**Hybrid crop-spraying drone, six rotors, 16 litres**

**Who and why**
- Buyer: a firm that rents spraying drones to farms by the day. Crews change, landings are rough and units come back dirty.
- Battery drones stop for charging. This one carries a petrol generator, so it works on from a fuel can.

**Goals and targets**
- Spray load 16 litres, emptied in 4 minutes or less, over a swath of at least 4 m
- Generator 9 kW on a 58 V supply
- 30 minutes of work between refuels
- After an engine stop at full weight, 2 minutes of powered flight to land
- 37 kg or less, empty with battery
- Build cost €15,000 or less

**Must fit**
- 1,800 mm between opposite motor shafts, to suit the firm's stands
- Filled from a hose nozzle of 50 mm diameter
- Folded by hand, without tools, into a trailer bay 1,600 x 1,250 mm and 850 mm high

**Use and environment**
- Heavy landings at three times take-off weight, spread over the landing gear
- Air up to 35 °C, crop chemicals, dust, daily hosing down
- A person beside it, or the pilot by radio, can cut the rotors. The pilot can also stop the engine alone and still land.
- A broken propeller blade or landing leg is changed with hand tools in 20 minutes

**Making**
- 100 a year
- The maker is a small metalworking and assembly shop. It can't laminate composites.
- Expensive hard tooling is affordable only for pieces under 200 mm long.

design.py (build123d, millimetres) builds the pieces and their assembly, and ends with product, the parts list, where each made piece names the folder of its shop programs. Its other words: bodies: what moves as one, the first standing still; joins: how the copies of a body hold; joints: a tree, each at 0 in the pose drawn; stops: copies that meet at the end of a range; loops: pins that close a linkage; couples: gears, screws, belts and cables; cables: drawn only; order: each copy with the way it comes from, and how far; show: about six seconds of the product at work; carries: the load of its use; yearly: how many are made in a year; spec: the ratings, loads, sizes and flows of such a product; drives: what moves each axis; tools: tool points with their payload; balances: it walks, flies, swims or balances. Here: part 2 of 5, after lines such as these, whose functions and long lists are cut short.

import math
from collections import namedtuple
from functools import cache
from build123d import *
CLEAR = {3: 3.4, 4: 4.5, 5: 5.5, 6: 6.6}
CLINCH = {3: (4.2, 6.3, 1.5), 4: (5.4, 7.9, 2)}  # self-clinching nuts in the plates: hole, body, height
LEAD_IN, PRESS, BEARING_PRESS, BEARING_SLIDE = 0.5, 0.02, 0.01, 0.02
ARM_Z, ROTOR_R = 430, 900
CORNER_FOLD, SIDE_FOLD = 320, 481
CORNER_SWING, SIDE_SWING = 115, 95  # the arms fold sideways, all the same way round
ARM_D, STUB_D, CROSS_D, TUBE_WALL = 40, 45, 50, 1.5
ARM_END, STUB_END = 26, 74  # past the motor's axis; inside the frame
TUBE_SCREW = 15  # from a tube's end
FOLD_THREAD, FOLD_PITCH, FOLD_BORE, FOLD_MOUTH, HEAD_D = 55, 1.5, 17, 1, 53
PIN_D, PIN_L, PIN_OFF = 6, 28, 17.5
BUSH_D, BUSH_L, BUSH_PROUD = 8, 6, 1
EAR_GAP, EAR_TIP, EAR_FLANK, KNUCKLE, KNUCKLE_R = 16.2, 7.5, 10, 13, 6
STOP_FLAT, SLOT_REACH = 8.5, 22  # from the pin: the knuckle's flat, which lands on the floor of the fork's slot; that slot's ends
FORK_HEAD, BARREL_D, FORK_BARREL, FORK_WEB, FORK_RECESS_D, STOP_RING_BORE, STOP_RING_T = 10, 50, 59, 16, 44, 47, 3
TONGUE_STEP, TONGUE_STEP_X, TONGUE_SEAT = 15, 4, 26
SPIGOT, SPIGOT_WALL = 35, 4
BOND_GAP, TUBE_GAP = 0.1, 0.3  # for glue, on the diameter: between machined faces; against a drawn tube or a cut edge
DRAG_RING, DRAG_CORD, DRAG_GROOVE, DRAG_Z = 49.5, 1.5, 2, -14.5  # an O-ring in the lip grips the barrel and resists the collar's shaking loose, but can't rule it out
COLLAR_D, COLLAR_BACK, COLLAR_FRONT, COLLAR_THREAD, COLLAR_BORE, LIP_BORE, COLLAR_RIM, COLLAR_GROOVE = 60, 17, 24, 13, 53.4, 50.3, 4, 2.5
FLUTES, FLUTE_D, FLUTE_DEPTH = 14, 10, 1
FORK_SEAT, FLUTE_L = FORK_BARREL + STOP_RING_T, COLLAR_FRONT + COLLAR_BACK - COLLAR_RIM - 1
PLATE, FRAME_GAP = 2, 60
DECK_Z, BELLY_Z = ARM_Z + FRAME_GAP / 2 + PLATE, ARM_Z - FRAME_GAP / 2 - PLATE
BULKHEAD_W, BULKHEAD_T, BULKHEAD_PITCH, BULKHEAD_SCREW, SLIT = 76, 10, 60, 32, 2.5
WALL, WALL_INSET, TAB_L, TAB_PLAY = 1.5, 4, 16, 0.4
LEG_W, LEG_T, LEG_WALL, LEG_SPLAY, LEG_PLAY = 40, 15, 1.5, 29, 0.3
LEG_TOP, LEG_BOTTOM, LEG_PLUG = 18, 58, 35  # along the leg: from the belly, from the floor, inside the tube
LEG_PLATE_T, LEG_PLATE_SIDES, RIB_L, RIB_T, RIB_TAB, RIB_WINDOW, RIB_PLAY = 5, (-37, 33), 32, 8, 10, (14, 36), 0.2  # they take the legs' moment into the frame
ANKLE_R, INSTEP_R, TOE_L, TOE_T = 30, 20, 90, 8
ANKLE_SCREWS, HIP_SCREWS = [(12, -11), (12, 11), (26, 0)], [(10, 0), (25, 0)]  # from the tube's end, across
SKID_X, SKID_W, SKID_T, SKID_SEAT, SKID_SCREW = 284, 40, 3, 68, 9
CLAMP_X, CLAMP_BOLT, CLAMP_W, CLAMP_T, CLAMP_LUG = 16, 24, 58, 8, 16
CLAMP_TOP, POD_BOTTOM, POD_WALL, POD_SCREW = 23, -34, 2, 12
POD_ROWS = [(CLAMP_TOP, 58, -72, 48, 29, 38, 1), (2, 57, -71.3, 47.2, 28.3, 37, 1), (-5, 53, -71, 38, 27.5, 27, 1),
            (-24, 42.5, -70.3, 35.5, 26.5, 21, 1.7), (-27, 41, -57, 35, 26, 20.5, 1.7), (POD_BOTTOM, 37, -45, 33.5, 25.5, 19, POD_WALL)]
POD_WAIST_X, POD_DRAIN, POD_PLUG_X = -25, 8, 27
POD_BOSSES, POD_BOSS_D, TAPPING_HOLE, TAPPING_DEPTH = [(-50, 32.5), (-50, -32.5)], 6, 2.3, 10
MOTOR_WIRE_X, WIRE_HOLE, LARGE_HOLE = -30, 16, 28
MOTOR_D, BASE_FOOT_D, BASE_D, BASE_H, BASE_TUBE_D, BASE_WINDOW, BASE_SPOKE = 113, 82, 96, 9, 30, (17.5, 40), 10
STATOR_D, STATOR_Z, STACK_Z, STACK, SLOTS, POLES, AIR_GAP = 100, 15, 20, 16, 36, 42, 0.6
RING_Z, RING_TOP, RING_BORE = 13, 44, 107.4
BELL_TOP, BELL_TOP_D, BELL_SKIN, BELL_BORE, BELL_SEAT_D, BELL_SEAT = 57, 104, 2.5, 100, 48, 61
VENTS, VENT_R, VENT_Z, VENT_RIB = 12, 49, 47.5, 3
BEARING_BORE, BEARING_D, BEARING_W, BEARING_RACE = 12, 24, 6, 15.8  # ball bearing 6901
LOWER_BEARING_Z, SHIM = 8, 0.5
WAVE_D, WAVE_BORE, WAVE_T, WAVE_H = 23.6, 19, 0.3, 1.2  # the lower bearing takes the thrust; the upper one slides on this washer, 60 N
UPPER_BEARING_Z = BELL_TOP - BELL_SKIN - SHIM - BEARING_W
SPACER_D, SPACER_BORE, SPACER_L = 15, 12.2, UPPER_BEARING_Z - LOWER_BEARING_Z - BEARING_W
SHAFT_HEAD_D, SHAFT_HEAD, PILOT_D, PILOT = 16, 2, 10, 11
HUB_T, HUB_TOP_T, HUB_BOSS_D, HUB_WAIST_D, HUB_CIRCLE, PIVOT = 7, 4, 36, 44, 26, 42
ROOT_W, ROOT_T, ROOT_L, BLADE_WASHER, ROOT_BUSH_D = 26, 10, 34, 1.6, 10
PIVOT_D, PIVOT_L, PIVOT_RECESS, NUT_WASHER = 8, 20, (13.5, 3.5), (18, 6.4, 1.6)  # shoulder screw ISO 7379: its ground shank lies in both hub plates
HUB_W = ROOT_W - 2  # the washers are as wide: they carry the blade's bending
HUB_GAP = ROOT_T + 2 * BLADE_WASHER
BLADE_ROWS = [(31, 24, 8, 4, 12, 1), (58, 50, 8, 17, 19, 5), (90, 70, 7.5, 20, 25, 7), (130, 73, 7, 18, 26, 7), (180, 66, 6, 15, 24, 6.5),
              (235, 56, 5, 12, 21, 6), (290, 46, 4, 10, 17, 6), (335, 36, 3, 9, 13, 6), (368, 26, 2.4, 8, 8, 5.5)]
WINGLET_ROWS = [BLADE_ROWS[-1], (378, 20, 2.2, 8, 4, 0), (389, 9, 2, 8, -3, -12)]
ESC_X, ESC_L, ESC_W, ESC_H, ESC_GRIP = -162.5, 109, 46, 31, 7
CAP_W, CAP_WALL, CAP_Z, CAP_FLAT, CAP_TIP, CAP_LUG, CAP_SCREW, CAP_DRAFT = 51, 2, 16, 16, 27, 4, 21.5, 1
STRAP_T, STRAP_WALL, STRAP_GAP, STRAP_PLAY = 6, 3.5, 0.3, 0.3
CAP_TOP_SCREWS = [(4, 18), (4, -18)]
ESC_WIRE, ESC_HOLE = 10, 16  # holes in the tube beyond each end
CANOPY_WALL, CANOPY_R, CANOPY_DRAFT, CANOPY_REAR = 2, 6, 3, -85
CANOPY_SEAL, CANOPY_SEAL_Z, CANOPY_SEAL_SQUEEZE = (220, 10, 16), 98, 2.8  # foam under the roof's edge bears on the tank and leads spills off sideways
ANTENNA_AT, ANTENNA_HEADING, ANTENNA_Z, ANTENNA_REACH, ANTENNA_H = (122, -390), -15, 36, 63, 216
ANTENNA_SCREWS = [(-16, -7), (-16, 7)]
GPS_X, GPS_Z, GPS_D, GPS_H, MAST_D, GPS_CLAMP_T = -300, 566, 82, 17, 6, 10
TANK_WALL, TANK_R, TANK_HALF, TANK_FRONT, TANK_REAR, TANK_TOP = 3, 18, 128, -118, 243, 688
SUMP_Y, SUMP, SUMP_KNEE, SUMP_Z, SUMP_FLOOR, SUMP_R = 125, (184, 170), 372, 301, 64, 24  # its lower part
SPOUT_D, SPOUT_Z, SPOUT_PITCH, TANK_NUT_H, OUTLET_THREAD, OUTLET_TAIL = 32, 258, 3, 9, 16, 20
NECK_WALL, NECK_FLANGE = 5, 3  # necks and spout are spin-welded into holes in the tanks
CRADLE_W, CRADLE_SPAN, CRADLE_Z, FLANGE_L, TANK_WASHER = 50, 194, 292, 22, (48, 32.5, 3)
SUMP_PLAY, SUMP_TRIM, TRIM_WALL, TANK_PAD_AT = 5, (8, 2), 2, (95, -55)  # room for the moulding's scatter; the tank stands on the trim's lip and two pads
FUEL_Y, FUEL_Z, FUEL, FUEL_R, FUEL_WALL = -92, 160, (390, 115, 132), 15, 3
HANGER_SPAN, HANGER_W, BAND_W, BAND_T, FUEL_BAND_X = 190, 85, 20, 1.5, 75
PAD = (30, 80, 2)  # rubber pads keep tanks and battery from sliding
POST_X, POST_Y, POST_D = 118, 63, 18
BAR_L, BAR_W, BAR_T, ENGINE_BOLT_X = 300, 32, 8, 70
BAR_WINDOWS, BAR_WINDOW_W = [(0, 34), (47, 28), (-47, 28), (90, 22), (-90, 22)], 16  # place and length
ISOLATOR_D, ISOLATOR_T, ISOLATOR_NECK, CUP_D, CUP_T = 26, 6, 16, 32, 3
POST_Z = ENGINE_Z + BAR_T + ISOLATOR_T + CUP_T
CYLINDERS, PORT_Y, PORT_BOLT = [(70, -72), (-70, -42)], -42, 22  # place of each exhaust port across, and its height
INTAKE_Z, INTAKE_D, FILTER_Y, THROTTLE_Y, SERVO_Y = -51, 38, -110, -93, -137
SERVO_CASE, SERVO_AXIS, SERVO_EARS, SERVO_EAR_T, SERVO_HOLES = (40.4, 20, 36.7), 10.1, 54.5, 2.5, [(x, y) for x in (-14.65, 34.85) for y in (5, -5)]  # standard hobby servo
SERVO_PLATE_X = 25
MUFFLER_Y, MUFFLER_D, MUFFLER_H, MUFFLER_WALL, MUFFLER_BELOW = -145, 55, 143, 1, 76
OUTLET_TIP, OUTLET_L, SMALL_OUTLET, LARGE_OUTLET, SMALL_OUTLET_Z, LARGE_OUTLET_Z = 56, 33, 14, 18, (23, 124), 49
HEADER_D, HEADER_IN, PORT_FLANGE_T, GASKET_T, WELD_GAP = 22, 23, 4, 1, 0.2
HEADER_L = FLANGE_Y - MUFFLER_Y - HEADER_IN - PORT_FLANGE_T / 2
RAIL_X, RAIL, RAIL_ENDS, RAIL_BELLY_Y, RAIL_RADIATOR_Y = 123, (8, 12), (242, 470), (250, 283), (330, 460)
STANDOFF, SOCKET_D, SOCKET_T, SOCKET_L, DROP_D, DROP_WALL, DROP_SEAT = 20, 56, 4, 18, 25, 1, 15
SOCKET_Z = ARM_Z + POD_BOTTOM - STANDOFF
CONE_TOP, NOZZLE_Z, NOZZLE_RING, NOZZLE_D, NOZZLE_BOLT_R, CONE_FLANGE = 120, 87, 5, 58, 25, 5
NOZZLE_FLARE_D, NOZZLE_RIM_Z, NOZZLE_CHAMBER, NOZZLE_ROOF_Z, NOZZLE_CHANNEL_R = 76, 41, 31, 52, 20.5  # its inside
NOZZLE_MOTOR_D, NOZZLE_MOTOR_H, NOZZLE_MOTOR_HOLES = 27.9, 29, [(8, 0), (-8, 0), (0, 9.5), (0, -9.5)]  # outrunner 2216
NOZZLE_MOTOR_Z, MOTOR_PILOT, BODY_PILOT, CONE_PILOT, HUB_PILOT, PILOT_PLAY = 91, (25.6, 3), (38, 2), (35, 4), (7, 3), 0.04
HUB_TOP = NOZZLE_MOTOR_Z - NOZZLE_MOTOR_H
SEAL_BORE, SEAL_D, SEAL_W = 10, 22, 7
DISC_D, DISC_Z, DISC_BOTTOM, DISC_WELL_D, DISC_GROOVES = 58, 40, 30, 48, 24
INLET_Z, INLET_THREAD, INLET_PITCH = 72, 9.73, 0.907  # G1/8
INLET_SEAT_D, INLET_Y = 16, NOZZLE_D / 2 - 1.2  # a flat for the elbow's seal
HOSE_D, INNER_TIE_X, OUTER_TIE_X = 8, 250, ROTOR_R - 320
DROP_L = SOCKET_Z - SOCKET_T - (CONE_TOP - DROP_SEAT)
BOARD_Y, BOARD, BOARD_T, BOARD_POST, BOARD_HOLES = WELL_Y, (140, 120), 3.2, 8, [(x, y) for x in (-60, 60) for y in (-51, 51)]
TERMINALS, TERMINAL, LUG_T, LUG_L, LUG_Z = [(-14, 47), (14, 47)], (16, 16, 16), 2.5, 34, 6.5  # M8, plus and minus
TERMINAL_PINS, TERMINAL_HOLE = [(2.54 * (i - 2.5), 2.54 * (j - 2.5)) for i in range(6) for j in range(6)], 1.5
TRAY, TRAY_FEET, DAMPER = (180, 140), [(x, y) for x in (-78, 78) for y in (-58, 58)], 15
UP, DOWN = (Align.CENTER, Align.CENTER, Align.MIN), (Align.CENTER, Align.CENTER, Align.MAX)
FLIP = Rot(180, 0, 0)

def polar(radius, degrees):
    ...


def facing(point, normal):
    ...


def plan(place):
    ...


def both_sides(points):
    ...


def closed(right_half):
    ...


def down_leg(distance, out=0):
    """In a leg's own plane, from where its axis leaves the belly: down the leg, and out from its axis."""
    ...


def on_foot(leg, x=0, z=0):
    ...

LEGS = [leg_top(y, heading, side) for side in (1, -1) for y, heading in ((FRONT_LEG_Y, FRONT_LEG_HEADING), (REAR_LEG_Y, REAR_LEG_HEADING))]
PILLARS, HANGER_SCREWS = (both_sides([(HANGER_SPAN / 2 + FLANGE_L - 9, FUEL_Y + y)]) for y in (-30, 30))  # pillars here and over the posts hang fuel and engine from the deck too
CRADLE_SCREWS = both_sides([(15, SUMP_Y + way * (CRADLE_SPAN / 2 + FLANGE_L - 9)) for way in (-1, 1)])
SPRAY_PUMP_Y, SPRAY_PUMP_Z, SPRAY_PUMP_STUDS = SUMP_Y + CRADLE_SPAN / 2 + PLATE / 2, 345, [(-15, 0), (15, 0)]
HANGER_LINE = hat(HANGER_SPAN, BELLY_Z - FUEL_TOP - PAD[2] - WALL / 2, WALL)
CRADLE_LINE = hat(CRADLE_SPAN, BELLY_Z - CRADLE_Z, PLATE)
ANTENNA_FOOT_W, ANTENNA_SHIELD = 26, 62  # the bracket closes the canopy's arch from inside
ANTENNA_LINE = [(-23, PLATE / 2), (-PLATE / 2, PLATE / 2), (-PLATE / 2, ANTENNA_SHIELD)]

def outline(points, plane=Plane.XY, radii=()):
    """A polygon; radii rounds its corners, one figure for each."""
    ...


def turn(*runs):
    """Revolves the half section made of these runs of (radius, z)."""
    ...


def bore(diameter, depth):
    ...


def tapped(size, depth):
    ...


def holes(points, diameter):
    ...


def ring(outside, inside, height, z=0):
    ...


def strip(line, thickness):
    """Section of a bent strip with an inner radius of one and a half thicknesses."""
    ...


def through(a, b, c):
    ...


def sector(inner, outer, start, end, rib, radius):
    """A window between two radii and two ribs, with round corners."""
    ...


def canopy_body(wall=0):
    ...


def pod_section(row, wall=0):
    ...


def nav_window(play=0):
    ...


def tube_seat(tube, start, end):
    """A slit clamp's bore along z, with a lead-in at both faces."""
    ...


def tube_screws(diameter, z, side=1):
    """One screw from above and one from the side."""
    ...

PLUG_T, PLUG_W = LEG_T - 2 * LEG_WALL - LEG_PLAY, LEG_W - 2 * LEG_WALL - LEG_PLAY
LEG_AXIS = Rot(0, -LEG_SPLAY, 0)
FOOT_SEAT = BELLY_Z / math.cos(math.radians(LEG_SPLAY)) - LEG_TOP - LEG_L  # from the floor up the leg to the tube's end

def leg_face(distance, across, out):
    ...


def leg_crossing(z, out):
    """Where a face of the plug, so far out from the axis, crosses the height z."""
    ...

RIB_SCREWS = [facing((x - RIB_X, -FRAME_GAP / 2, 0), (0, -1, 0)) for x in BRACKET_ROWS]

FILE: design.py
@cache
def make_leg_rib():
    """Two stand over each rear leg, y up: its screws go into them, and their tabs share its moment between deck and belly"""
    with BuildPart() as rib:
        with BuildSketch():
            RectangleRounded(RIB_L, FRAME_GAP, 1)
            Rectangle(RIB_TAB, FRAME_GAP + 2 * PLATE)
            RectangleRounded(*RIB_WINDOW, 5, mode=Mode.SUBTRACT)
        extrude(amount=RIB_T / 2, both=True)
        with Locations(*RIB_SCREWS):
            tapped(4, 9)
    return rib.part


def foot_outline():
    half, end = PLUG_T / 2, -FOOT_SEAT - LEG_PLUG
    points = [down_leg(end, half), leg_crossing(0, half), (-TOE_L, 0), (-TOE_L, TOE_T), leg_crossing(TOE_T, -half), down_leg(end, -half)]
    return outline(points, Plane.XZ, [1.5, ANKLE_R, 3, 2, INSTEP_R, 1.5])


@cache
def make_foot():
    half = PLUG_T / 2
    with BuildPart() as foot:
        extrude(foot_outline(), LEG_W / 2, both=True)
        with Locations(*[LEG_AXIS * Pos(0, side * (PLUG_W / 2 + 5), FOOT_SEAT) for side in (1, -1)]):
            Box(LEG_T, 10, 2 * LEG_PLUG, align=UP, mode=Mode.SUBTRACT)
        with Locations(*[(way * SKID_SCREW - SKID_SEAT, 0, TOE_T) for way in (1, -1)]):
            bore(4, TOE_T)
        with Locations(*[leg_face(-FOOT_SEAT - z, y, half) for z, y in ANKLE_SCREWS]):
            bore(4, PLUG_T)
    return foot.part


@cache
def make_skid():
    front, rear = (plan(on_foot(leg, -SKID_SEAT))[1] for leg in LEGS[:2])
    with BuildPart() as skid:
        with BuildSketch():
            with Locations((SKID_X, (front + rear) / 2)):
                SlotCenterToCenter(rear - front, SKID_W, rotation=90)
            holes([plan(on_foot(leg, way * SKID_SCREW - SKID_SEAT)) for leg in LEGS[:2] for way in (1, -1)], CLEAR[4])
        extrude(amount=SKID_T / 2, both=True)
    return skid.part


# ================================================================ fold joint
def spigot_radii(tube):
    outside = tube / 2 - TUBE_WALL - TUBE_GAP / 2
    return outside, tube / 2 - TUBE_WALL - SPIGOT_WALL


def fork_profile(tube):
    """Outside and inside, each from the ears to the spigot's end."""
    (spigot, hollow), head, barrel, end = spigot_radii(tube), HEAD_D / 2, BARREL_D / 2, -FORK_SEAT - SPIGOT
    seat, way = STOP_RING_BORE / 2 - TUBE_GAP / 2, FOLD_BORE / 2
    outside = [(head - 4, EAR_TIP), (head, EAR_TIP - 4), (head, -FORK_HEAD), (barrel, -FORK_HEAD), (barrel, LEAD_IN - FORK_BARREL), (barrel - LEAD_IN, -FORK_BARREL), (seat, -FORK_BARREL)]
    outside += [(seat, -FORK_SEAT), (spigot, -FORK_SEAT)] * (seat - spigot > 0.1) + [(spigot, end + 1), (spigot - 1, end)]
    inside = [(way + FOLD_MOUTH, EAR_TIP), (way + FOLD_MOUTH, 0), (way, -FOLD_MOUTH), (way, FOLD_MOUTH - FORK_WEB), (way + FOLD_MOUTH, -FORK_WEB), (hollow, -FORK_WEB), (hollow, end)]
    return outside, inside


FORK_RECESS = (-FORK_WEB - 2, 4 - FORK_BARREL)


def fork_slot():
    with BuildSketch() as slot:
        RectangleRounded(2 * SLOT_REACH, EAR_GAP, 6.1)
    return slot.sketch


def slot_floor(swing):
    """Lies where the knuckle's flat comes to rest."""
    return Pos(PIN_OFF, 0) * Rot(0, swing - 90, 0) * Pos(0, 0, -STOP_FLAT)


def fork(tube, swing):
    outside, inside = fork_profile(tube)
    with BuildPart() as piece:
        turn(outside, inside[::-1])
        with Locations((0, 0, FORK_RECESS[0])):
            bore(FORK_RECESS_D, FORK_RECESS[0] - FORK_RECESS[1])
        with Locations((EAR_FLANK, 0, 0)):
            Box(HEAD_D, HEAD_D, EAR_TIP, align=(Align.MAX, Align.CENTER, Align.MIN), mode=Mode.SUBTRACT)
        extrude(slot_floor(swing) * fork_slot(), HEAD_D, mode=Mode.SUBTRACT)
        with Locations(facing((PIN_OFF, HEAD_D / 2, 0), (0, 1, 0))):
            bore(8, (HEAD_D - PIN_L) / 2)
            bore(PIN_D - PRESS, HEAD_D)
        with Locations(*tube_screws(tube, -FORK_SEAT - TUBE_SCREW)):
            bore(4, 8)
    return piece.part


@cache
def make_corner_fork():
    return fork(STUB_D, CORNER_SWING)


@cache
def make_side_fork():
    return fork(CROSS_D, SIDE_SWING)


@cache
def make_stop_ring():
    return ring(HEAD_D, STOP_RING_BORE, STOP_RING_T)


def tongue_profile():
    """Outside and inside, each from the knuckle to the spigot's end."""
    (spigot, hollow), head, thread, end, way = spigot_radii(ARM_D), HEAD_D / 2, FOLD_THREAD / 2, TONGUE_SEAT + SPIGOT, FOLD_BORE / 2
    outside = [(head - 6, -EAR_TIP), (head, 1), (head, TONGUE_STEP - 1), (thread, TONGUE_STEP), (thread, COLLAR_FRONT), (thread - 2, TONGUE_SEAT),
               (spigot, TONGUE_SEAT), (spigot, end - 1), (spigot - 1, end)]
    web = TONGUE_STEP + 3
    inside = [(way + FOLD_MOUTH, -EAR_TIP), (way + FOLD_MOUTH, 0), (way, FOLD_MOUTH), (way, web - FOLD_MOUTH), (way + FOLD_MOUTH, web), (hollow, web), (hollow, end)]
    return outside, inside


def knuckle_recess(side):
    with BuildSketch() as recess:
        with Locations((TONGUE_STEP_X + 20, side * (KNUCKLE / 2 + 20))):
            RectangleRounded(40, 40, 4.5)
    return recess.sketch


@cache
def make_tongue():
    outside, inside = tongue_profile()
    with BuildPart() as tongue:
        turn(outside, inside[::-1])
        with Locations((EAR_FLANK, 0, 0)):
            Box(HEAD_D, 2 * HEAD_D, EAR_TIP, align=(Align.MAX, Align.CENTER, Align.MAX), mode=Mode.SUBTRACT)
        for side in (1, -1):
            extrude(Pos(0, 0, TONGUE_STEP) * knuckle_recess(side), -TONGUE_STEP - EAR_TIP, mode=Mode.SUBTRACT)
        with Locations((PIN_OFF + STOP_FLAT, 0, TONGUE_STEP)):
            Box(HEAD_D, HEAD_D, HEAD_D, align=(Align.MIN, Align.CENTER, Align.MAX), mode=Mode.SUBTRACT)
        with BuildSketch(Plane.XZ):  # the loom bends over this round edge
            with Locations((EAR_FLANK + KNUCKLE_R, KNUCKLE_R - EAR_TIP)):
                Rectangle(KNUCKLE_R, KNUCKLE_R, align=(Align.MAX, Align.MAX))
                Circle(KNUCKLE_R, mode=Mode.SUBTRACT)
        extrude(amount=KNUCKLE, both=True, mode=Mode.SUBTRACT)
        with Locations(facing((PIN_OFF, KNUCKLE / 2, 0), (0, 1, 0))):
            bore(BUSH_D, KNUCKLE)
        with Locations(*tube_screws(ARM_D, TONGUE_SEAT + TUBE_SCREW)):
            bore(4, 8)
    return tongue.part


def collar_profile():
    """Outside and inside, each from the thread's mouth to the lip."""
    outer, rim, back, front, lip = COLLAR_D / 2, COLLAR_RIM - COLLAR_BACK, -COLLAR_BACK, COLLAR_FRONT, LIP_BORE / 2
    outside = [(outer - LEAD_IN, front), (outer, front - LEAD_IN), (outer, rim + COLLAR_GROOVE), (outer - 1.5, rim + COLLAR_GROOVE), (outer - 1.5, rim), (outer, rim), (outer, back)]
    inside = [(FOLD_THREAD / 2, front), (FOLD_THREAD / 2, front - COLLAR_THREAD), (COLLAR_BORE / 2, front - COLLAR_THREAD), (COLLAR_BORE / 2, -FORK_HEAD), (lip, -FORK_HEAD), (lip, back)]
    return outside, inside


@cache
def make_collar():
    outside, inside = collar_profile()
    with BuildPart() as collar:
        turn(outside, inside[::-1])
        with Locations((0, 0, DRAG_Z + DRAG_GROOVE / 2)):
            bore(DRAG_RING + 2 * DRAG_CORD, DRAG_GROOVE)
        with Locations((0, 0, COLLAR_FRONT)):
            with PolarLocations((COLLAR_D + FLUTE_D) / 2 - FLUTE_DEPTH, FLUTES):
                bore(FLUTE_D, FLUTE_L)
    return collar.part


# ================================================================ outer arm
ESC_HOLES = [ESC_X + way * (ESC_L / 2 + ESC_WIRE) for way in (1, -1)]


TUBE_CLOCK = facing((0, -ARM_D / 2, CLAMP_X), (0, -1, 0))  # takes the outer clamp's set screw, which keeps the motor upright


def arm_tube(fold, nozzle):
    """z from the motor's axis outward."""
    start = TONGUE_SEAT - fold
    with BuildPart() as tube:
        add(ring(ARM_D, ARM_D - 2 * TUBE_WALL, ARM_END - start, start))
        with Locations(*tube_screws(ARM_D, start + TUBE_SCREW), TUBE_CLOCK):
            bore(CLEAR[4], 5)
        with Locations(facing((0, ARM_D / 2, MOTOR_WIRE_X), (0, 1, 0))):
            bore(WIRE_HOLE, 8)
        with Locations(*[facing((0, ARM_D / 2, z), (0, 1, 0)) for z in ESC_HOLES]):
            bore(ESC_HOLE, 8)
        if nozzle:
            with Locations(facing((0, -ARM_D / 2, 0), (0, -1, 0))):
                bore(POD_DRAIN, 5)
    return tube.part


@cache
def make_corner_arm_tube():
    return arm_tube(CORNER_FOLD, False)


@cache
def make_side_arm_tube():
    return arm_tube(SIDE_FOLD, True)


def motor_clamp_outline():
    floor, neck = POD_BOTTOM + POD_WALL, POD_SCREW + 5
    side = [(neck, floor), (neck, -CLAMP_LUG), (CLAMP_W / 2, -CLAMP_LUG), (CLAMP_W / 2, CLAMP_TOP)]
    return outline(closed(side), radii=[1, 3.2, 1, 1, 1, 1, 3.2, 1])


@cache
def make_motor_clamp():
    """The motor's bolt on the slit side draws it shut."""
    with BuildPart() as clamp:
        with BuildSketch():
            add(motor_clamp_outline())
            Rectangle(CLAMP_W, SLIT, align=(Align.MIN, Align.CENTER), mode=Mode.SUBTRACT)
        extrude(amount=CLAMP_T / 2, both=True)
        tube_seat(ARM_D, -CLAMP_T / 2, CLAMP_T / 2)
        with Locations(facing((0, POD_BOTTOM + POD_WALL, 0), (0, -1, 0))):
            bore(4, ARM_D / 2)
        with Locations(*[facing((x, CLAMP_TOP, 0), (0, 1, 0)) for x in (CLAMP_BOLT, -CLAMP_BOLT)]):
            bore(CLEAR[4], CLAMP_TOP + CLAMP_LUG)
        with Locations(*[facing((x, POD_BOTTOM + POD_WALL, 0), (0, -1, 0)) for x in (POD_SCREW, -POD_SCREW)]):
            tapped(4, 9)
    return clamp.part


@cache
def make_motor_plate():
    with BuildPart() as plate:
        with BuildSketch():
            add(pod_section((0, *POD_ROWS[0][1:])))
            with GridLocations(2 * CLAMP_X, 2 * CLAMP_BOLT, 2, 2):
                Circle(CLEAR[4] / 2, mode=Mode.SUBTRACT)
            holes([(MOTOR_WIRE_X, 0)], WIRE_HOLE)
            holes([(0, 0)], BEARING_D)
            holes(POD_BOSSES, CLEAR[3])
        extrude(amount=PLATE)
    return plate.part


@cache
def make_controller_strap():
    top = CAP_Z - STRAP_GAP
    with BuildPart() as strap:
        with BuildSketch():
            Circle(ARM_D / 2 + STRAP_WALL)
            add(outline(closed([(ARM_D / 2 + STRAP_WALL - 0.4, -4), (CAP_W / 2, 7), (CAP_W / 2, top)])))
            with Locations((0, top)):
                Rectangle(CAP_W, 20, align=(Align.CENTER, Align.MIN), mode=Mode.SUBTRACT)
            Rectangle(32, 20, align=(Align.CENTER, Align.MIN), mode=Mode.SUBTRACT)
            holes([(0, STRAP_PLAY / 2)], ARM_D + STRAP_PLAY)
        extrude(amount=STRAP_T / 2, both=True)
        with Locations(*[facing((x, top, 0), (0, 1, 0)) for x in (CAP_SCREW, -CAP_SCREW)]):
            tapped(3, 6.5)
    return strap.part


# ================================================================ motor and propeller
def base_profile():
    """Outside and inside, each from the top of the bearing tube down."""
    tube, seat, top = BASE_TUBE_D / 2, (BEARING_D - BEARING_PRESS) / 2, UPPER_BEARING_Z + BEARING_W
    outside = [(tube - LEAD_IN, top), (tube, top - LEAD_IN), (tube, STATOR_Z), (tube + 1.5, STATOR_Z), (tube + 1.5, BASE_H), (BASE_D / 2, BASE_H),
               (BASE_D / 2, BASE_H - 2), (BASE_FOOT_D / 2, 0)]
    slide, floor = (BEARING_D + BEARING_SLIDE) / 2, UPPER_BEARING_Z - WAVE_H
    inside = [(slide + LEAD_IN, top), (slide, top - LEAD_IN), (slide, floor), (seat - 1.5, floor),
              (seat - 1.5, LOWER_BEARING_Z + BEARING_W), (seat, LOWER_BEARING_Z + BEARING_W), (seat, LEAD_IN), (seat + LEAD_IN, 0)]
    return outside, inside


@cache
def make_motor_base():
    outside, inside = base_profile()
    spoke = math.degrees(math.atan2(CLAMP_BOLT, CLAMP_X))
    with BuildPart() as base:
        turn(outside, inside[::-1])
        for start, end in ((-spoke, spoke), (spoke, 180 - spoke), (180 - spoke, 180 + spoke), (180 + spoke, 360 - spoke)):
            extrude(sector(*BASE_WINDOW, start, end, BASE_SPOKE, 4.5), BASE_H, dir=(0, 0, 1), mode=Mode.SUBTRACT)
        with Locations((0, 0, BASE_H)):
            with GridLocations(2 * CLAMP_X, 2 * CLAMP_BOLT, 2, 2):
                bore(4, BASE_H)
    return base.part


def bell_profile():
    """Outside and inside, each from the propeller's seat down."""
    rim, spigot, under = MOTOR_D / 2, RING_BORE / 2 - BOND_GAP / 2, BELL_TOP - BELL_SKIN
    outside = [(BELL_SEAT_D / 2 - LEAD_IN, BELL_SEAT), (BELL_SEAT_D / 2, BELL_SEAT - LEAD_IN), (BELL_SEAT_D / 2, BELL_TOP), (BELL_TOP_D / 2, BELL_TOP),
               (rim, RING_TOP + 3), (rim, RING_TOP), (spigot, RING_TOP), (spigot, RING_TOP - 3.5), (spigot - LEAD_IN, RING_TOP - 4)]
    inside = [(SHAFT_HEAD_D / 2 + 0.1, BELL_SEAT), (SHAFT_HEAD_D / 2 + 0.1, BELL_SEAT - SHAFT_HEAD), (BEARING_BORE / 2, BELL_SEAT - SHAFT_HEAD),
              (BEARING_BORE / 2, under), (BELL_BORE / 2, under), (BELL_BORE / 2, RING_TOP - 4)]
    return outside, inside


def bell_vent():
    return sector(VENT_R, MOTOR_D / 2 + 8, -180 / VENTS, 180 / VENTS, VENT_RIB, 2.2)


@cache
def make_motor_bell():
    outside, inside = bell_profile()
    with BuildPart() as bell:
        turn(outside, inside[::-1])
        with BuildSketch(Plane.XY.offset(VENT_Z)):
            with PolarLocations(0, VENTS):
                add(bell_vent())
        extrude(amount=BELL_SEAT - VENT_Z, dir=(0, 0, 1), mode=Mode.SUBTRACT)
        with Locations((0, 0, BELL_SEAT)):
            with PolarLocations(HUB_CIRCLE / 2, 4, 45):
                bore(4, 10)
    return bell.part


def shaft_profile():
    """From the threaded end up; the seat in the bell is 0.03 tight."""
    journal, head, end, pilot = BEARING_BORE / 2, BELL_SEAT - SHAFT_HEAD, LOWER_BEARING_Z + 0.2, PILOT_D / 2 - 0.02
    return [(journal - LEAD_IN, end), (journal, end + LEAD_IN), (journal, BELL_TOP - BELL_SKIN), (journal + 0.015, BELL_TOP - BELL_SKIN + 0.3), (journal + 0.015, head),
            (SHAFT_HEAD_D / 2, head), (SHAFT_HEAD_D / 2, BELL_SEAT - 0.1), (pilot, BELL_SEAT - 0.1), (pilot, BELL_SEAT + PILOT - 1), (pilot - 1, BELL_SEAT + PILOT)]


@cache
def make_motor_shaft():
    outside = shaft_profile()
    with BuildPart() as shaft:
        turn([(0, outside[0][1])], outside, [(0, outside[-1][1])])
        with Locations(Pos(0, 0, outside[0][1]) * FLIP):
            tapped(5, 11)
    return shaft.part


@cache
def make_bearing_spacer():
    """The shaft's screw clamps both inner rings through it, and not through the balls"""
    return ring(SPACER_D, SPACER_BORE, SPACER_L)


def hub_outline():
    with BuildSketch() as hub:
        SlotCenterToCenter(2 * PIVOT, HUB_W)
        Circle(HUB_WAIST_D / 2)
        fillet([v for v in hub.vertices() if abs(v.X) < HUB_WAIST_D / 2 and abs(v.Y) > 1], 12)
        with PolarLocations(HUB_CIRCLE / 2, 4, 45):
            Circle(CLEAR[4] / 2, mode=Mode.SUBTRACT)
    return hub.sketch


@cache
def make_hub_base():
    with BuildPart() as hub:
        extrude(hub_outline(), HUB_T)
        Cylinder(HUB_BOSS_D / 2, HUB_T + HUB_GAP, align=UP)
        with Locations((0, 0, HUB_T + HUB_GAP)):
            bore(PILOT_D, HUB_T + HUB_GAP)
            with PolarLocations(HUB_CIRCLE / 2, 4, 45):
                bore(CLEAR[4], HUB_T + HUB_GAP)
        with Locations(*[Pos(x, 0) * FLIP for x in (PIVOT, -PIVOT)]):
            bore(PIVOT_D, HUB_T)
            bore(*PIVOT_RECESS)
    return hub.part


@cache
def make_hub_top():
    with BuildPart() as hub:
        with BuildSketch():
            add(hub_outline())
            holes([(PIVOT, 0), (-PIVOT, 0)], PIVOT_D)
            holes([(0, 0)], PILOT_D)
        extrude(amount=HUB_TOP_T)
    return hub.part


def aerofoil(row, hand):
    x, chord, thickness, twist, lead, height = row
    c, s = polar(1, twist)
    place = lambda back, up: (x, hand * (lead - back * chord * c - up * thickness * s), height - back * chord * s + up * thickness * c)
    back = Edge.make_spline([Vector(place(*p)) for p in ((0, 0), (0.08, 0.42), (0.3, 0.66), (0.65, 0.48), (1, 0.1))], parameters=[0, 0.12, 0.35, 0.68, 1])
    face = Edge.make_spline([Vector(place(*p)) for p in ((0, 0), (0.08, -0.26), (0.3, -0.34), (0.65, -0.18), (1, -0.1))], parameters=[0, 0.12, 0.35, 0.68, 1])
    return Face(Wire([back, Edge.make_line(back @ 1, face @ 1), face]))


def blade(hand):
    """Carbon blade of a 34 inch folding propeller, along x from its pivot."""
    with BuildPart() as piece:
        with BuildSketch():
            Circle(ROOT_W / 2)
            Rectangle(ROOT_L, ROOT_W, align=(Align.MIN, Align.CENTER))
            Circle((ROOT_BUSH_D - PRESS) / 2, mode=Mode.SUBTRACT)
        extrude(amount=ROOT_T / 2, both=True)
        loft([aerofoil(row, hand) for row in BLADE_ROWS])
        loft([aerofoil(row, hand) for row in WINGLET_ROWS], ruled=True)
    return piece.part


@cache
def make_anticlockwise_blade():
    return blade(1)


@cache
def make_clockwise_blade():
    return blade(-1)


# ================================================================ nozzle, z from the floor
def socket_profile():
    hub, under, end = DROP_D / 2 + 3, SOCKET_Z - SOCKET_T, SOCKET_Z - SOCKET_T - SOCKET_L
    outside = [(hub - 1, end), (hub, end + 1), (hub, under), (SOCKET_D / 2, under), (SOCKET_D / 2, SOCKET_Z)]
    seat = DROP_D / 2 + TUBE_GAP / 2
    return outside, [(seat + LEAD_IN, end), (seat, end + LEAD_IN), (seat, under), (WIRE_HOLE / 2, under), (WIRE_HOLE / 2, SOCKET_Z)]


@cache
def make_drop_socket():
    outside, inside = socket_profile()
    with BuildPart() as socket:
        turn(outside, inside[::-1])
        with Locations((0, 0, SOCKET_Z)):
            with GridLocations(2 * CLAMP_X, 2 * POD_SCREW, 2, 2):
                bore(CLEAR[4], SOCKET_T)
    return socket.part


@cache
def make_drop_tube():
    return ring(DROP_D, DROP_D - 2 * DROP_WALL, DROP_L)


def cone_profile():
    under, seat, floor = NOZZLE_Z + NOZZLE_RING, DROP_D / 2 + TUBE_GAP / 2, CONE_TOP - DROP_SEAT
    outside = [(seat + 1.7, CONE_TOP), (NOZZLE_BOLT_R - 3.2, under + CONE_FLANGE + 4), (NOZZLE_BOLT_R - 3.2, under + CONE_FLANGE),
               (NOZZLE_D / 2, under + CONE_FLANGE), (NOZZLE_D / 2 + 1, under + CONE_FLANGE - 1), (NOZZLE_D / 2 + 1, under)]
    return outside, [(seat + LEAD_IN, CONE_TOP), (seat, CONE_TOP - LEAD_IN), (seat, floor), (10, floor), (10, floor - 1.5), (CONE_PILOT[0] / 2, floor - 5), (CONE_PILOT[0] / 2, under)]


@cache
def make_nozzle_cone():
    outside, inside = cone_profile()
    with BuildPart() as cone:
        turn(outside, inside[::-1])
        with Locations((0, 0, NOZZLE_Z + NOZZLE_RING + CONE_FLANGE)):
            with PolarLocations(NOZZLE_BOLT_R, 3, 30):
                bore(CLEAR[3], CONE_FLANGE)
    return cone.part


NOZZLE_LEAD_AT, NOZZLE_PLATE_TOP = polar(12, 45), NOZZLE_Z + NOZZLE_RING + CONE_PILOT[1]


def nozzle_plate_profile():
    """Outside from the top down, and inside from the bottom up."""
    rim, boss, spigot, bottom = NOZZLE_D / 2 + 2, CONE_PILOT[0] / 2 - 0.1, (BODY_PILOT[0] - PILOT_PLAY) / 2, NOZZLE_Z - BODY_PILOT[1]
    seat, step = (MOTOR_PILOT[0] + PILOT_PLAY) / 2, NOZZLE_MOTOR_Z - MOTOR_PILOT[1]
    outside = [(boss - LEAD_IN, NOZZLE_PLATE_TOP), (boss, NOZZLE_PLATE_TOP - LEAD_IN), (boss, NOZZLE_Z + NOZZLE_RING), (rim, NOZZLE_Z + NOZZLE_RING), (rim, NOZZLE_Z),
               (spigot, NOZZLE_Z), (spigot, bottom + LEAD_IN), (spigot - LEAD_IN, bottom)]
    inside = [(NOZZLE_CHAMBER / 2, bottom), (NOZZLE_CHAMBER / 2, step), (seat + LEAD_IN, step), (seat, step + LEAD_IN), (seat, NOZZLE_MOTOR_Z), (4.5, NOZZLE_MOTOR_Z), (4.5, NOZZLE_PLATE_TOP)]
    return outside, inside


@cache
def make_nozzle_plate():
    with BuildPart() as plate:
        turn(*nozzle_plate_profile())
        with Locations((0, 0, NOZZLE_PLATE_TOP)):
            with Locations(*[polar(NOZZLE_BOLT_R, 30 + 120 * k) for k in range(3)], *NOZZLE_MOTOR_HOLES):
                bore(CLEAR[3], NOZZLE_PLATE_TOP - NOZZLE_Z)
            with Locations(NOZZLE_LEAD_AT):
                bore(6, NOZZLE_PLATE_TOP - NOZZLE_Z + BODY_PILOT[1])
    return plate.part


def nozzle_profile():
    """Outside and inside, each from the top down."""
    body, flare, floor = NOZZLE_D / 2, NOZZLE_FLARE_D / 2, HUB_TOP - 1
    outside = [(body, NOZZLE_Z), (body, NOZZLE_RIM_Z + 16), (body + 2.5, NOZZLE_RIM_Z + 9), (flare, NOZZLE_RIM_Z + 3), (flare, NOZZLE_RIM_Z)]
    pilot, step = BODY_PILOT[0] / 2, NOZZLE_Z - BODY_PILOT[1] - 0.5
    inside = [(pilot, NOZZLE_Z), (pilot, step), (NOZZLE_CHAMBER / 2, step), (NOZZLE_CHAMBER / 2, floor), (SEAL_D / 2 + LEAD_IN, floor), (SEAL_D / 2, floor - LEAD_IN),
              (SEAL_D / 2, floor - SEAL_W), (8, floor - SEAL_W), (8, NOZZLE_ROOF_Z), (body - 4, NOZZLE_ROOF_Z), (flare - 4, NOZZLE_RIM_Z)]
    return outside, inside

@cache
def make_nozzle_body():
    outside, inside = nozzle_profile()
    with BuildPart() as body:
        turn(outside, inside[::-1])
        with Locations((0, 0, NOZZLE_Z)):
            with PolarLocations(NOZZLE_BOLT_R, 3, 30):
                tapped(3, 8)
        with Locations(facing((0, INLET_Y, INLET_Z), (0, 1, 0))):
            Cylinder(INLET_SEAT_D / 2, NOZZLE_D / 2 - INLET_Y, align=UP, mode=Mode.SUBTRACT)
            bore(INLET_THREAD, 7)
            bore(8.8, 9)
        with Locations((0, NOZZLE_CHANNEL_R, INLET_Z)):
            bore(4, INLET_Z - NOZZLE_ROOF_Z)
    return body.part


def disc_profile():
    """From the hub's end down; the lip seal runs on the hard anodised hub."""
    return [(SEAL_BORE / 2 - LEAD_IN, HUB_TOP), (SEAL_BORE / 2, HUB_TOP - LEAD_IN), (SEAL_BORE / 2, DISC_Z), (DISC_D / 2, DISC_Z), (DISC_D / 2, DISC_Z - 3), (12, DISC_BOTTOM)]


@cache
def make_spray_disc():
    outside = disc_profile()
    with BuildPart() as disc:
        turn([(0, outside[0][1])], outside, [(0, DISC_BOTTOM)])
        with Locations((0, 0, outside[0][1])):
            tapped(6, 16)
            bore(HUB_PILOT[0] + PILOT_PLAY, HUB_PILOT[1] + 0.5)
        with BuildSketch(Plane.XY.offset(DISC_Z)):
            Circle(DISC_WELL_D / 2)
            Circle(SEAL_BORE / 2 + 5, mode=Mode.SUBTRACT)
        extrude(amount=-2, mode=Mode.SUBTRACT)
        with Locations((0, 0, DISC_Z)):
            with PolarLocations(DISC_D / 2 - 2, DISC_GROOVES):
                Box(10, 2, 2, mode=Mode.SUBTRACT)
    return disc.part


# ================================================================ generator mount and mufflers
POST_L = BELLY_Z - POST_Z


@cache
def make_engine_post():
    with BuildPart() as post:
        Cylinder(POST_D / 2, POST_L, align=UP)
        chamfer(post.edges().filter_by(GeomType.CIRCLE), LEAD_IN)
        with Locations(Pos(0, 0, POST_L), FLIP):
            tapped(6, 16)
    return post.part


@cache
def make_isolator_cup():
    with BuildPart() as cup:
        with BuildSketch():
            RectangleRounded(CUP_D, CUP_D, 3)
            holes([(0, 0)], CLEAR[6])
        extrude(amount=CUP_T)
    return cup.part


@cache
def make_engine_bar():
    with BuildPart() as bar:
        with BuildSketch():
            RectangleRounded(BAR_L, BAR_W, 3)
            for x, length in BAR_WINDOWS:
                with Locations((x, 0)):
                    SlotOverall(length, BAR_WINDOW_W, mode=Mode.SUBTRACT)
            holes(both_sides([(POST_X, 0)]), ISOLATOR_NECK)
            holes(both_sides([(ENGINE_BOLT_X, 0)]), CLEAR[6])
            holes(both_sides([(SERVO_PLATE_X, 0)]), 4)
        extrude(amount=BAR_T)
    return bar.part


@cache
def make_servo_plate():
    """From the crankshaft"""
    with BuildPart() as plate:
        with BuildSketch():
            points = [(-33, 8 - POST_Y), (-33, -POST_Y - 20), (-23, -POST_Y - 35), (-23, SERVO_Y - 16), (42, SERVO_Y - 16), (42, -POST_Y - 35), (33, -POST_Y - 20), (33, 8 - POST_Y)]
            add(outline(points, radii=[4] * 8))
            with Locations((SERVO_CASE[0] / 2 - SERVO_AXIS, SERVO_Y)):
                Rectangle(SERVO_CASE[0] + 0.5, SERVO_CASE[1] + 0.5, mode=Mode.SUBTRACT)
            holes([(x, SERVO_Y + y) for x, y in SERVO_HOLES], CLEAR[3])
            holes(both_sides([(SERVO_PLATE_X, -POST_Y)]), CLEAR[4])
            holes([(5, THROTTLE_Y - 3)], 32)
        extrude(amount=PLATE)
    return plate.part


OUTLETS = [(SMALL_OUTLET, z) for z in SMALL_OUTLET_Z] + [(LARGE_OUTLET, LARGE_OUTLET_Z)]


@cache
def make_muffler_can():
    with BuildPart() as can:
        add(ring(MUFFLER_D, MUFFLER_D - 2 * MUFFLER_WALL, MUFFLER_H))
        for diameter, z, way in [(*outlet, -1) for outlet in OUTLETS] + [(HEADER_D, MUFFLER_BELOW, 1)]:
            with Locations(facing((0, way * MUFFLER_D / 2, z), (0, way, 0))):
                bore(diameter + WELD_GAP, 8)
    return can.part


@cache
def make_muffler_end():
    with BuildPart() as end:
        Cylinder(MUFFLER_D / 2, MUFFLER_WALL, align=UP)
    return end.part


@cache
def make_small_outlet():
    return ring(SMALL_OUTLET, SMALL_OUTLET - 2 * MUFFLER_WALL, OUTLET_L)


@cache
def make_large_outlet():
    return ring(LARGE_OUTLET, LARGE_OUTLET - 2 * MUFFLER_WALL, OUTLET_L)


@cache
def make_header():
    return ring(HEADER_D, HEADER_D - 2 * MUFFLER_WALL, HEADER_L)


def port_outline():
    with BuildSketch() as port:
        add(outline(closed([(6, -PORT_BOLT - 8), (19, 0), (6, PORT_BOLT + 8)]), radii=[7, 18, 7, 7, 18, 7]))
    return port.sketch


def port_plate(thickness):
    with BuildPart() as flange:
        with BuildSketch():
            add(port_outline())
            holes([(0, 0)], HEADER_D + WELD_GAP)
            holes([(0, PORT_BOLT), (0, -PORT_BOLT)], CLEAR[6])
        extrude(amount=thickness)
    return flange.part


@cache
def make_port_flange():
    return port_plate(PORT_FLANGE_T)


# ================================================================ brackets and trays
@cache
def make_fuel_hanger():
    """y up from the belly."""
    depth = -HANGER_LINE[2][1]
    with BuildPart() as hanger:
        extrude(strip(HANGER_LINE, WALL), HANGER_W / 2, both=True)
        with Locations(*[facing((x, 0, FUEL_Y - y), (0, 1, 0)) for x, y in PILLARS + HANGER_SCREWS]):
            bore(CLEAR[4], WALL)
        with Locations(*[facing((x, WALL - depth, 0), (0, 1, 0)) for x in (-31, 31)]):
            bore(54, 2 * WALL)
    return hanger.part


@cache
def make_tank_cradle():
    """x aft, y up from the belly; the nut under it draws the tank down on the deck"""
    with BuildPart() as cradle:
        extrude(strip(CRADLE_LINE, PLATE), CRADLE_W / 2, both=True)
        with Locations(*[facing((y - SUMP_Y, 0, x), (0, 1, 0)) for x, y in CRADLE_SCREWS]):
            bore(CLEAR[4], PLATE)
        with Locations(facing((0, CRADLE_Z - BELLY_Z + PLATE, 0), (0, 1, 0))):
            bore(SPOUT_D + 2, 2 * PLATE)
        with Locations(*[facing((CRADLE_SPAN / 2 + PLATE, SPRAY_PUMP_Z - BELLY_Z, x), (1, 0, 0)) for x, y in SPRAY_PUMP_STUDS]):
            bore(CLEAR[4], 2 * PLATE)
    return cradle.part


@cache
def make_antenna_bracket():
    half = ANTENNA_SHIELD / 2
    with BuildPart() as bracket:
        extrude(strip(ANTENNA_LINE[:2] + [(-PLATE / 2, half)], PLATE), ANTENNA_FOOT_W / 2, both=True)
        with BuildSketch(Plane.YZ):
            add(outline([(3 * PLATE, -half), (half, -half), (half, half), (3 * PLATE, half)]))
            with Locations((half, 0)):
                Circle(half)
            Rectangle(6 * PLATE, ANTENNA_SHIELD, mode=Mode.SUBTRACT)
        extrude(amount=-PLATE)
        with Locations(*[facing((x, PLATE, y), (0, 1, 0)) for x, y in ANTENNA_SCREWS]):
            bore(CLEAR[3], PLATE)
        with Locations(facing((0, ANTENNA_Z, 0), (1, 0, 0))):
            bore(6.4, PLATE)
    return bracket.part


@cache
def make_radiator_rail():
    """Lies along y, its top on z = 0"""
    with BuildPart() as rail:
        with Locations((0, sum(RAIL_ENDS) / 2)):
            Box(RAIL[0], RAIL_ENDS[1] - RAIL_ENDS[0], RAIL[1], align=DOWN)
        for row, diameter in ((RAIL_BELLY_Y, 4), (RAIL_RADIATOR_Y, CLEAR[4])):
            with Locations(*[(0, y) for y in row]):
                bore(diameter, RAIL[1])
    return rail.part


@cache
def make_avionics_tray():
    with BuildPart() as tray:
        with BuildSketch():
            RectangleRounded(*TRAY, 12)
            holes(TRAY_FEET, CLEAR[4])
            with Locations((0, 48), (0, -56)):
                SlotOverall(70, 16, mode=Mode.SUBTRACT)
        extrude(amount=WALL)
    return tray.part


GPS_BOSS, GPS_PINCH = CROSS_D / 2 + 14, CROSS_D / 2 + 9
MAST_Z = ARM_Z + GPS_BOSS - 10
MAST_L = GPS_Z + 8 - MAST_Z


def gps_clamp_outline():
    with BuildSketch() as section:
        Circle(CROSS_D / 2 + 3)
        Rectangle(14, 2 * GPS_BOSS)
        fillet([v for v in section.vertices() if abs(abs(v.X) - 7) < 0.01 and abs(v.Y) < GPS_BOSS - 1], 3.2)
    return section.sketch


@cache
def make_gps_clamp():
    with BuildPart() as clamp:
        with BuildSketch():
            add(gps_clamp_outline())
            Rectangle(SLIT, GPS_BOSS, align=(Align.CENTER, Align.MAX), mode=Mode.SUBTRACT)
        extrude(amount=GPS_CLAMP_T / 2, both=True)
        tube_seat(CROSS_D, -GPS_CLAMP_T / 2, GPS_CLAMP_T / 2)
        with Locations(facing((0, GPS_BOSS, 0), (0, 1, 0))):
            bore(MAST_D + BOND_GAP, ARM_Z + GPS_BOSS - MAST_Z)
        with Locations(facing((7, -GPS_PINCH - 0.5, 0), (1, 0, 0))):
            bore(CLEAR[3], 7)
            bore(3, 14)
    return clamp.part


@cache
def make_gps_mast():
    with BuildPart() as mast:
        Cylinder(MAST_D / 2, MAST_L, align=UP)
    return mast.part


@cache
def make_distribution_board():
    with BuildPart() as board:
        with BuildSketch():
            Rectangle(*BOARD)
            holes(BOARD_HOLES, 3.2)
            with Locations(*TERMINALS):
                holes(TERMINAL_PINS, TERMINAL_HOLE)
        extrude(amount=BOARD_T)
    return board.part


# ================================================================ bought: standard parts
HEADS = {"ISO4762": {3: (5.5, 3), 4: (7, 4), 5: (8.5, 5), 6: (10, 6)}, "ISO7380": {3: (5.7, 1.65), 4: (7.6, 2.2), 5: (9.5, 2.75), 6: (10.5, 3.3), 8: (14, 4.4)},
         "ISO4017": {6: (10, 4)}, "TAPPING": {2.9: (5.5, 2.4)}}
SCREWS = {  # those in tapped metal go in with medium threadlocker, the muffler bolts with the 230 C grade
    "Plate screw": ("ISO7380", 4, 12), "Pinch screw": ("ISO4762", 4, 45), "Tube screw": ("ISO7380", 4, 6), "Leg screw": ("ISO7380", 4, 10),
    "Unit screw": ("ISO7380", 4, 8), "Hanger screw": ("ISO7380", 4, 12), "Motor bolt": ("ISO4762", 4, 50), "Pod screw": ("ISO7380", 4, 8),
    "Strap screw": ("ISO4762", 3, 10), "Shaft screw": ("ISO7380", 5, 10), "Hub screw": ("ISO7380", 4, 30), "Terminal screw": ("ISO7380", 8, 12),
    "Post screw": ("ISO7380", 6, 16), "Isolator bolt": ("ISO4762", 6, 40), "Engine bolt": ("ISO4762", 6, 16), "Muffler bolt": ("ISO4017", 6, 16),
    "Nozzle screw": ("ISO4762", 3, 16), "Nozzle motor screw": ("ISO7380", 3, 8), "Small screw": ("ISO7380", 3, 6), "Tray screw": ("ISO7380", 4, 5),
    "Mast screw": ("ISO4762", 3, 14), "Lamp screw": ("TAPPING", 2.9, 9.5), "Bracket screw": ("ISO4762", 4, 20), "Servo screw": ("ISO7380", 3, 10),
    "Cap screw": ("ISO7380", 3, 8), "Pod tail screw": ("TAPPING", 2.9, 9.5),
}


@cache
def make_screw(name):
    kind, size, length = SCREWS[name]
    across, high = HEADS[kind][size]
    shank, head = size / 2, across / 2
    crown = {"ISO4762": [(head, 0.9 * high), (0.9 * head, high)], "ISO4017": [(head, high)]}.get(kind, [(head, 0.15 * high), (0.82 * head, 0.6 * high), (0.45 * head, high)])
    with BuildPart() as screw:
        turn([(0, -length), (0.76 * shank, -length), (shank, 0.24 * shank - length), (shank, 0), (head, 0)], crown, [(0, high)])
        with BuildSketch(Plane.XY.offset(high)):
            RegularPolygon(head if kind == "ISO4017" else (0.4 if kind == "ISO4762" else 0.31) * size, 6, major_radius=False)
        extrude(amount=-high if kind == "ISO4017" else -0.55 * high, mode=Mode.ADD if kind == "ISO4017" else Mode.SUBTRACT)
    return screw.part


def hexagon(across, height, hole, stud=0, depth=None):
    with BuildPart() as piece:
        with BuildSketch():
            RegularPolygon(across / 2, 6, major_radius=False)
        extrude(amount=height)
        with Locations((0, 0, height)):
            bore(hole, depth or height)
        if stud:
            Cylinder(hole / 2, stud, align=DOWN)
    return piece.part


def lock_nut(size):
    across, body, height = {3: (5.5, 2.4, 4), 4: (7, 3.2, 5), 6: (10, 5.2, 7)}[size]
    with BuildPart() as nut:
        add(hexagon(across, body, size))
        add(ring(0.92 * across, size, height - body, body))
    return nut.part


def clinch_nut(size):
    hole, body, height = CLINCH[size]
    with BuildPart() as nut:
        turn([(size / 2, -0.9), (hole / 2, -0.9), (hole / 2, 0), (body / 2, 0), (body / 2, height), (size / 2, height)])
    return nut.part


def make_drag_ring():
    with BuildPart() as o_ring:
        Torus((DRAG_RING + DRAG_CORD) / 2, DRAG_CORD / 2)
    return o_ring.part


def make_grip_pad():
    with BuildPart() as pad:
        Box(*PAD, align=UP)
    return pad.part


def make_canopy_seal():
    """As it lies under the roof's edge."""
    with BuildPart() as seal:
        with Locations((0, TANK_FRONT + CANOPY_SEAL_SQUEEZE, CANOPY_SEAL_Z)):
            Box(*CANOPY_SEAL, align=(Align.CENTER, Align.MAX, Align.MIN))
        add(canopy_body(CANOPY_WALL), mode=Mode.INTERSECT)
    return seal.part


def make_set_screw():
    with BuildPart() as screw:
        turn([(0, -16), (1.5, -16), (2, -15.5), (2, 0), (0, 0)])
        with BuildSketch():
            RegularPolygon(1, 6, major_radius=False)
        extrude(amount=-2.5, mode=Mode.SUBTRACT)
    return screw.part


def make_blade_bolt():
    """Shoulder screw; the shoulder rises from z = 0 to the head."""
    shank, head = PIVOT_D / 2 - 0.015, PIVOT_L + 5.5
    with BuildPart() as screw:
        turn([(0, -11), (2.4, -11), (3, -10.4), (3, -2.6), (2.3, -2.6), (2.3, 0), (shank, 0), (shank, PIVOT_L), (6.5, PIVOT_L), (6.5, head), (0, head)])
        with BuildSketch(Plane.XY.offset(head)):
            RegularPolygon(2, 6, major_radius=False)
        extrude(amount=-3.3, mode=Mode.SUBTRACT)
    return screw.part


def make_wave_washer():
    rise = (WAVE_H - WAVE_T) / 2
    edge = lambda diameter: Edge.make_spline([(*polar(diameter / 2, angle), rise + polar(rise, 3 * angle)[0]) for angle in range(0, 360, 10)], periodic=True)
    with BuildPart() as washer:
        extrude(Face.make_surface_from_curves(edge(WAVE_BORE), edge(WAVE_D)), WAVE_T, dir=(0, 0, 1))
    return washer.part


def make_tray_damper():
    """A soft waisted mount with an M4 stud below and a tapped hole above."""
    rim = DAMPER / 2
    with BuildPart() as damper:
        turn([(0, -10), (2, -10), (2, 0), (rim, 0), (rim, 2), (3, 5), (3, 7.5), (rim, 10.5), (rim, DAMPER), (2, DAMPER), (2, DAMPER - 4), (0, DAMPER - 4)])
    return damper.part


def make_pod_plug():
    """Its head lies under the pod at z = 0."""
    hole = POD_DRAIN / 2
    with BuildPart() as plug:
        turn([(0, -5), (5, -5), (7, -3), (7, 0), (hole, 0), (hole, POD_WALL), (hole + 0.7, POD_WALL), (hole - 1, POD_WALL + 2), (0, POD_WALL + 2)])
    return plug.part


def edge_trim(size, radius, lip):
    """A rubber U section round an opening in the deck, whose top is z = 0; lip is the width and height of its upper leg."""
    with BuildPart() as trim:
        for grown, low, high, mode in ((lip[0], 0, lip[1], Mode.ADD), (0, -PLATE, 0, Mode.ADD), (2, -PLATE - 1.5, -PLATE, Mode.ADD), (-TRIM_WALL, -PLATE - 1.5, lip[1], Mode.SUBTRACT)):
            with BuildSketch(Plane.XY.offset(low)):
                RectangleRounded(size[0] + 2 * grown, size[1] + 2 * grown, radius + grown)
            extrude(amount=high - low, mode=mode)
    return trim.part


def studded(diameter, height, stud, depth):
    """A round spacer with an M4 stud below and a tapped hole above."""
    with BuildPart() as spacer:
        Cylinder(diameter / 2, height, align=UP)
        Cylinder(2, stud, align=DOWN)
        with Locations((0, 0, height)):
            bore(4, depth)
    return spacer.part


def make_fold_pin():
    with BuildPart() as pin:
        Cylinder(PIN_D / 2, PIN_L, align=UP)
        chamfer(pin.edges().filter_by(GeomType.CIRCLE), 0.6)
    return pin.part


def make_link_screw():
    with BuildPart() as screw:
        turn([(0, -7), (1.5, -7), (1.5, 0), (2, 0), (2, 6), (3.5, 6), (3.5, 9), (0, 9)])
    return screw.part


def make_isolator():
    with BuildPart() as bush:
        turn([(3.1, -BAR_T / 2), (ISOLATOR_NECK / 2, -BAR_T / 2), (ISOLATOR_NECK / 2, 0), (ISOLATOR_D / 2, 0), (ISOLATOR_D / 2, ISOLATOR_T), (3.1, ISOLATOR_T)])
    return bush.part


def grommet(hole, panel=PLATE, pierced=0):
    """For a panel that lies on z = 0; a pierced one has a skin across its top that closes round the lead."""
    inner, lip = hole / 2 - 1.3, hole / 2 + 1.5
    with BuildPart() as piece:
        turn([(inner, -1.5), (lip, -1.5), (lip, 0), (hole / 2, 0), (hole / 2, panel), (lip, panel), (lip, panel + 1.5), (inner, panel + 1.5)])
        if pierced:
            add(ring(hole, pierced, 0.8, panel + 0.7))
    return piece.part


def tube_grommet(hole, tube):
    """As it lies in the top of a tube that runs along x."""
    along = Rot(0, 90, 0)
    with BuildPart() as piece:
        Cylinder(hole / 2 + 1.5, tube, align=UP)
        add(along * ring(tube + 3, tube - 2 * TUBE_WALL - 3, tube, -tube / 2), mode=Mode.INTERSECT)
        add((along * ring(tube, tube - 2 * TUBE_WALL, tube, -tube / 2)) & ring(2 * hole, hole, tube), mode=Mode.SUBTRACT)
        Cylinder(hole / 2 - 1.3, tube, align=UP, mode=Mode.SUBTRACT)
    return piece.part


def hose_tie(tube):
    """A cable tie round a tube along z and the hose on its +x side."""
    apart = (tube + HOSE_D) / 2
    lean = math.degrees(math.acos((tube - HOSE_D) / 2 / apart))
    with BuildPart() as tie:
        with BuildSketch():
            for strap, mode in ((1.2, Mode.ADD), (0, Mode.SUBTRACT)):
                (a, b), (c, d) = polar(tube / 2 + strap, lean), polar(HOSE_D / 2 + strap, lean)
                Circle(tube / 2 + strap, mode=mode)
                add(outline([(a, b), (a, -b), (apart + c, -d), (apart + c, d)]), mode=mode)
                with Locations((apart, 0)):
                    Circle(HOSE_D / 2 + strap, mode=mode)
        extrude(amount=1.8, both=True)
    return tie.part


def band(width, height, radius):
    """A hook-and-loop strap round a section of that size, along z."""
    with BuildPart() as strap:
        with BuildSketch():
            RectangleRounded(width + 2 * BAND_T, height + 2 * BAND_T, radius + BAND_T)
            RectangleRounded(width, height, radius, mode=Mode.SUBTRACT)
        extrude(amount=BAND_W / 2, both=True)
    return strap.part


def welded_neck(diameter, height):
    """Its flange lies on the tank at z = 0, and its pilot enters the hole."""
    outer, inner, pilot = diameter / 2, diameter / 2 - NECK_WALL, (diameter - NECK_WALL) / 2 - 0.1
    with BuildPart() as neck:
        turn([(inner, -TANK_WALL), (pilot, -TANK_WALL), (pilot, 0), (outer + NECK_WALL, 0), (outer + NECK_WALL, NECK_FLANGE - 1), (outer, NECK_FLANGE), (outer, height), (inner, height)])
    return neck.part


def screw_cap(neck, diameter, height, ribs):
    """Its roof seats on the neck at z = 0."""
    with BuildPart() as cap:
        turn([(0, 0), (neck / 2, 0), (neck / 2, 4 - height), (diameter / 2 + 1.5, 4 - height), (diameter / 2 + 1.5, 8 - height), (diameter / 2, 9 - height),
              (diameter / 2, 2), (diameter / 2 - 2, 4), (0, 4)])
        with Locations((0, 0, 4)):
            with PolarLocations(diameter / 2 + 2, ribs):
                bore(7, height - 7)
    return cap.part


# ================================================================ bought: drive units
@cache
def make_stator():
    with BuildPart() as stator:
        with BuildSketch(Plane.XY.offset(STACK_Z)):
            Circle(STATOR_D / 2)
            with PolarLocations(STATOR_D / 2, SLOTS):
                Rectangle(22, 1.6, mode=Mode.SUBTRACT)
            with PolarLocations(27, 6):
                Circle(8, mode=Mode.SUBTRACT)
            Circle(BASE_TUBE_D / 2 + 0.025, mode=Mode.SUBTRACT)
        extrude(amount=STACK)
        add(ring(BASE_TUBE_D + 5, BASE_TUBE_D + 0.05, STACK_Z - STATOR_Z, STATOR_Z))
        for z in (STACK_Z - 4, STACK_Z + STACK):  # the winding's ends
            add(ring(STATOR_D - 4, STATOR_D - 24, 4, z))
    return stator.part


@cache
def make_magnet_ring():
    with BuildPart() as rotor:
        grooves = [(MOTOR_D / 2 - cut, z + rise) for z in range(RING_Z + 7, RING_TOP - 3, 4) for cut, rise in ((0, 0), (0.5, 0.6), (0, 1.2))]
        turn([(RING_BORE / 2, RING_Z), (MOTOR_D / 2 - 1.5, RING_Z), (MOTOR_D / 2, RING_Z + 3)], grooves, [(MOTOR_D / 2, RING_TOP), (RING_BORE / 2, RING_TOP)])
        with BuildSketch(Plane.XY.offset(STACK_Z - 1)):
            with PolarLocations(STATOR_D / 2 + AIR_GAP + 1.7, POLES):
                Rectangle(3.4, 6)
        extrude(amount=STACK + 2)
    return rotor.part


ESC_STUDS = both_sides([(ESC_L / 2 - ESC_GRIP + x, y) for x, y in CAP_TOP_SCREWS])


@cache
def make_speed_controller():
    finned = ESC_L - 2 * ESC_GRIP - 2
    with BuildPart() as esc:
        Box(ESC_L, ESC_W, ESC_H, align=UP)
        with Locations((0, 0, ESC_H)):
            with GridLocations(finned / 8, 1, 9, 1):
                Box(4, ESC_W, 6, align=DOWN, mode=Mode.SUBTRACT)
            with GridLocations(1, 7.5, 1, 5):
                Box(finned, 3.5, 6, align=DOWN, mode=Mode.SUBTRACT)
            with Locations(*ESC_STUDS):
                bore(3, 7)
    return esc.part


def make_nav_lamp():
    (z0, x0), (z1, x1) = POD_ROWS[2][:2], POD_ROWS[3][:2]
    with BuildPart() as lamp:
        extrude(Pos(8, 0, 0) * nav_window(0.2), 20)
        split(bisect_by=through((x1, 0, z1), (x1, 1, z1), (x0, 0, z0)).offset(0.5), keep=Keep.BOTTOM)
    return lamp.part
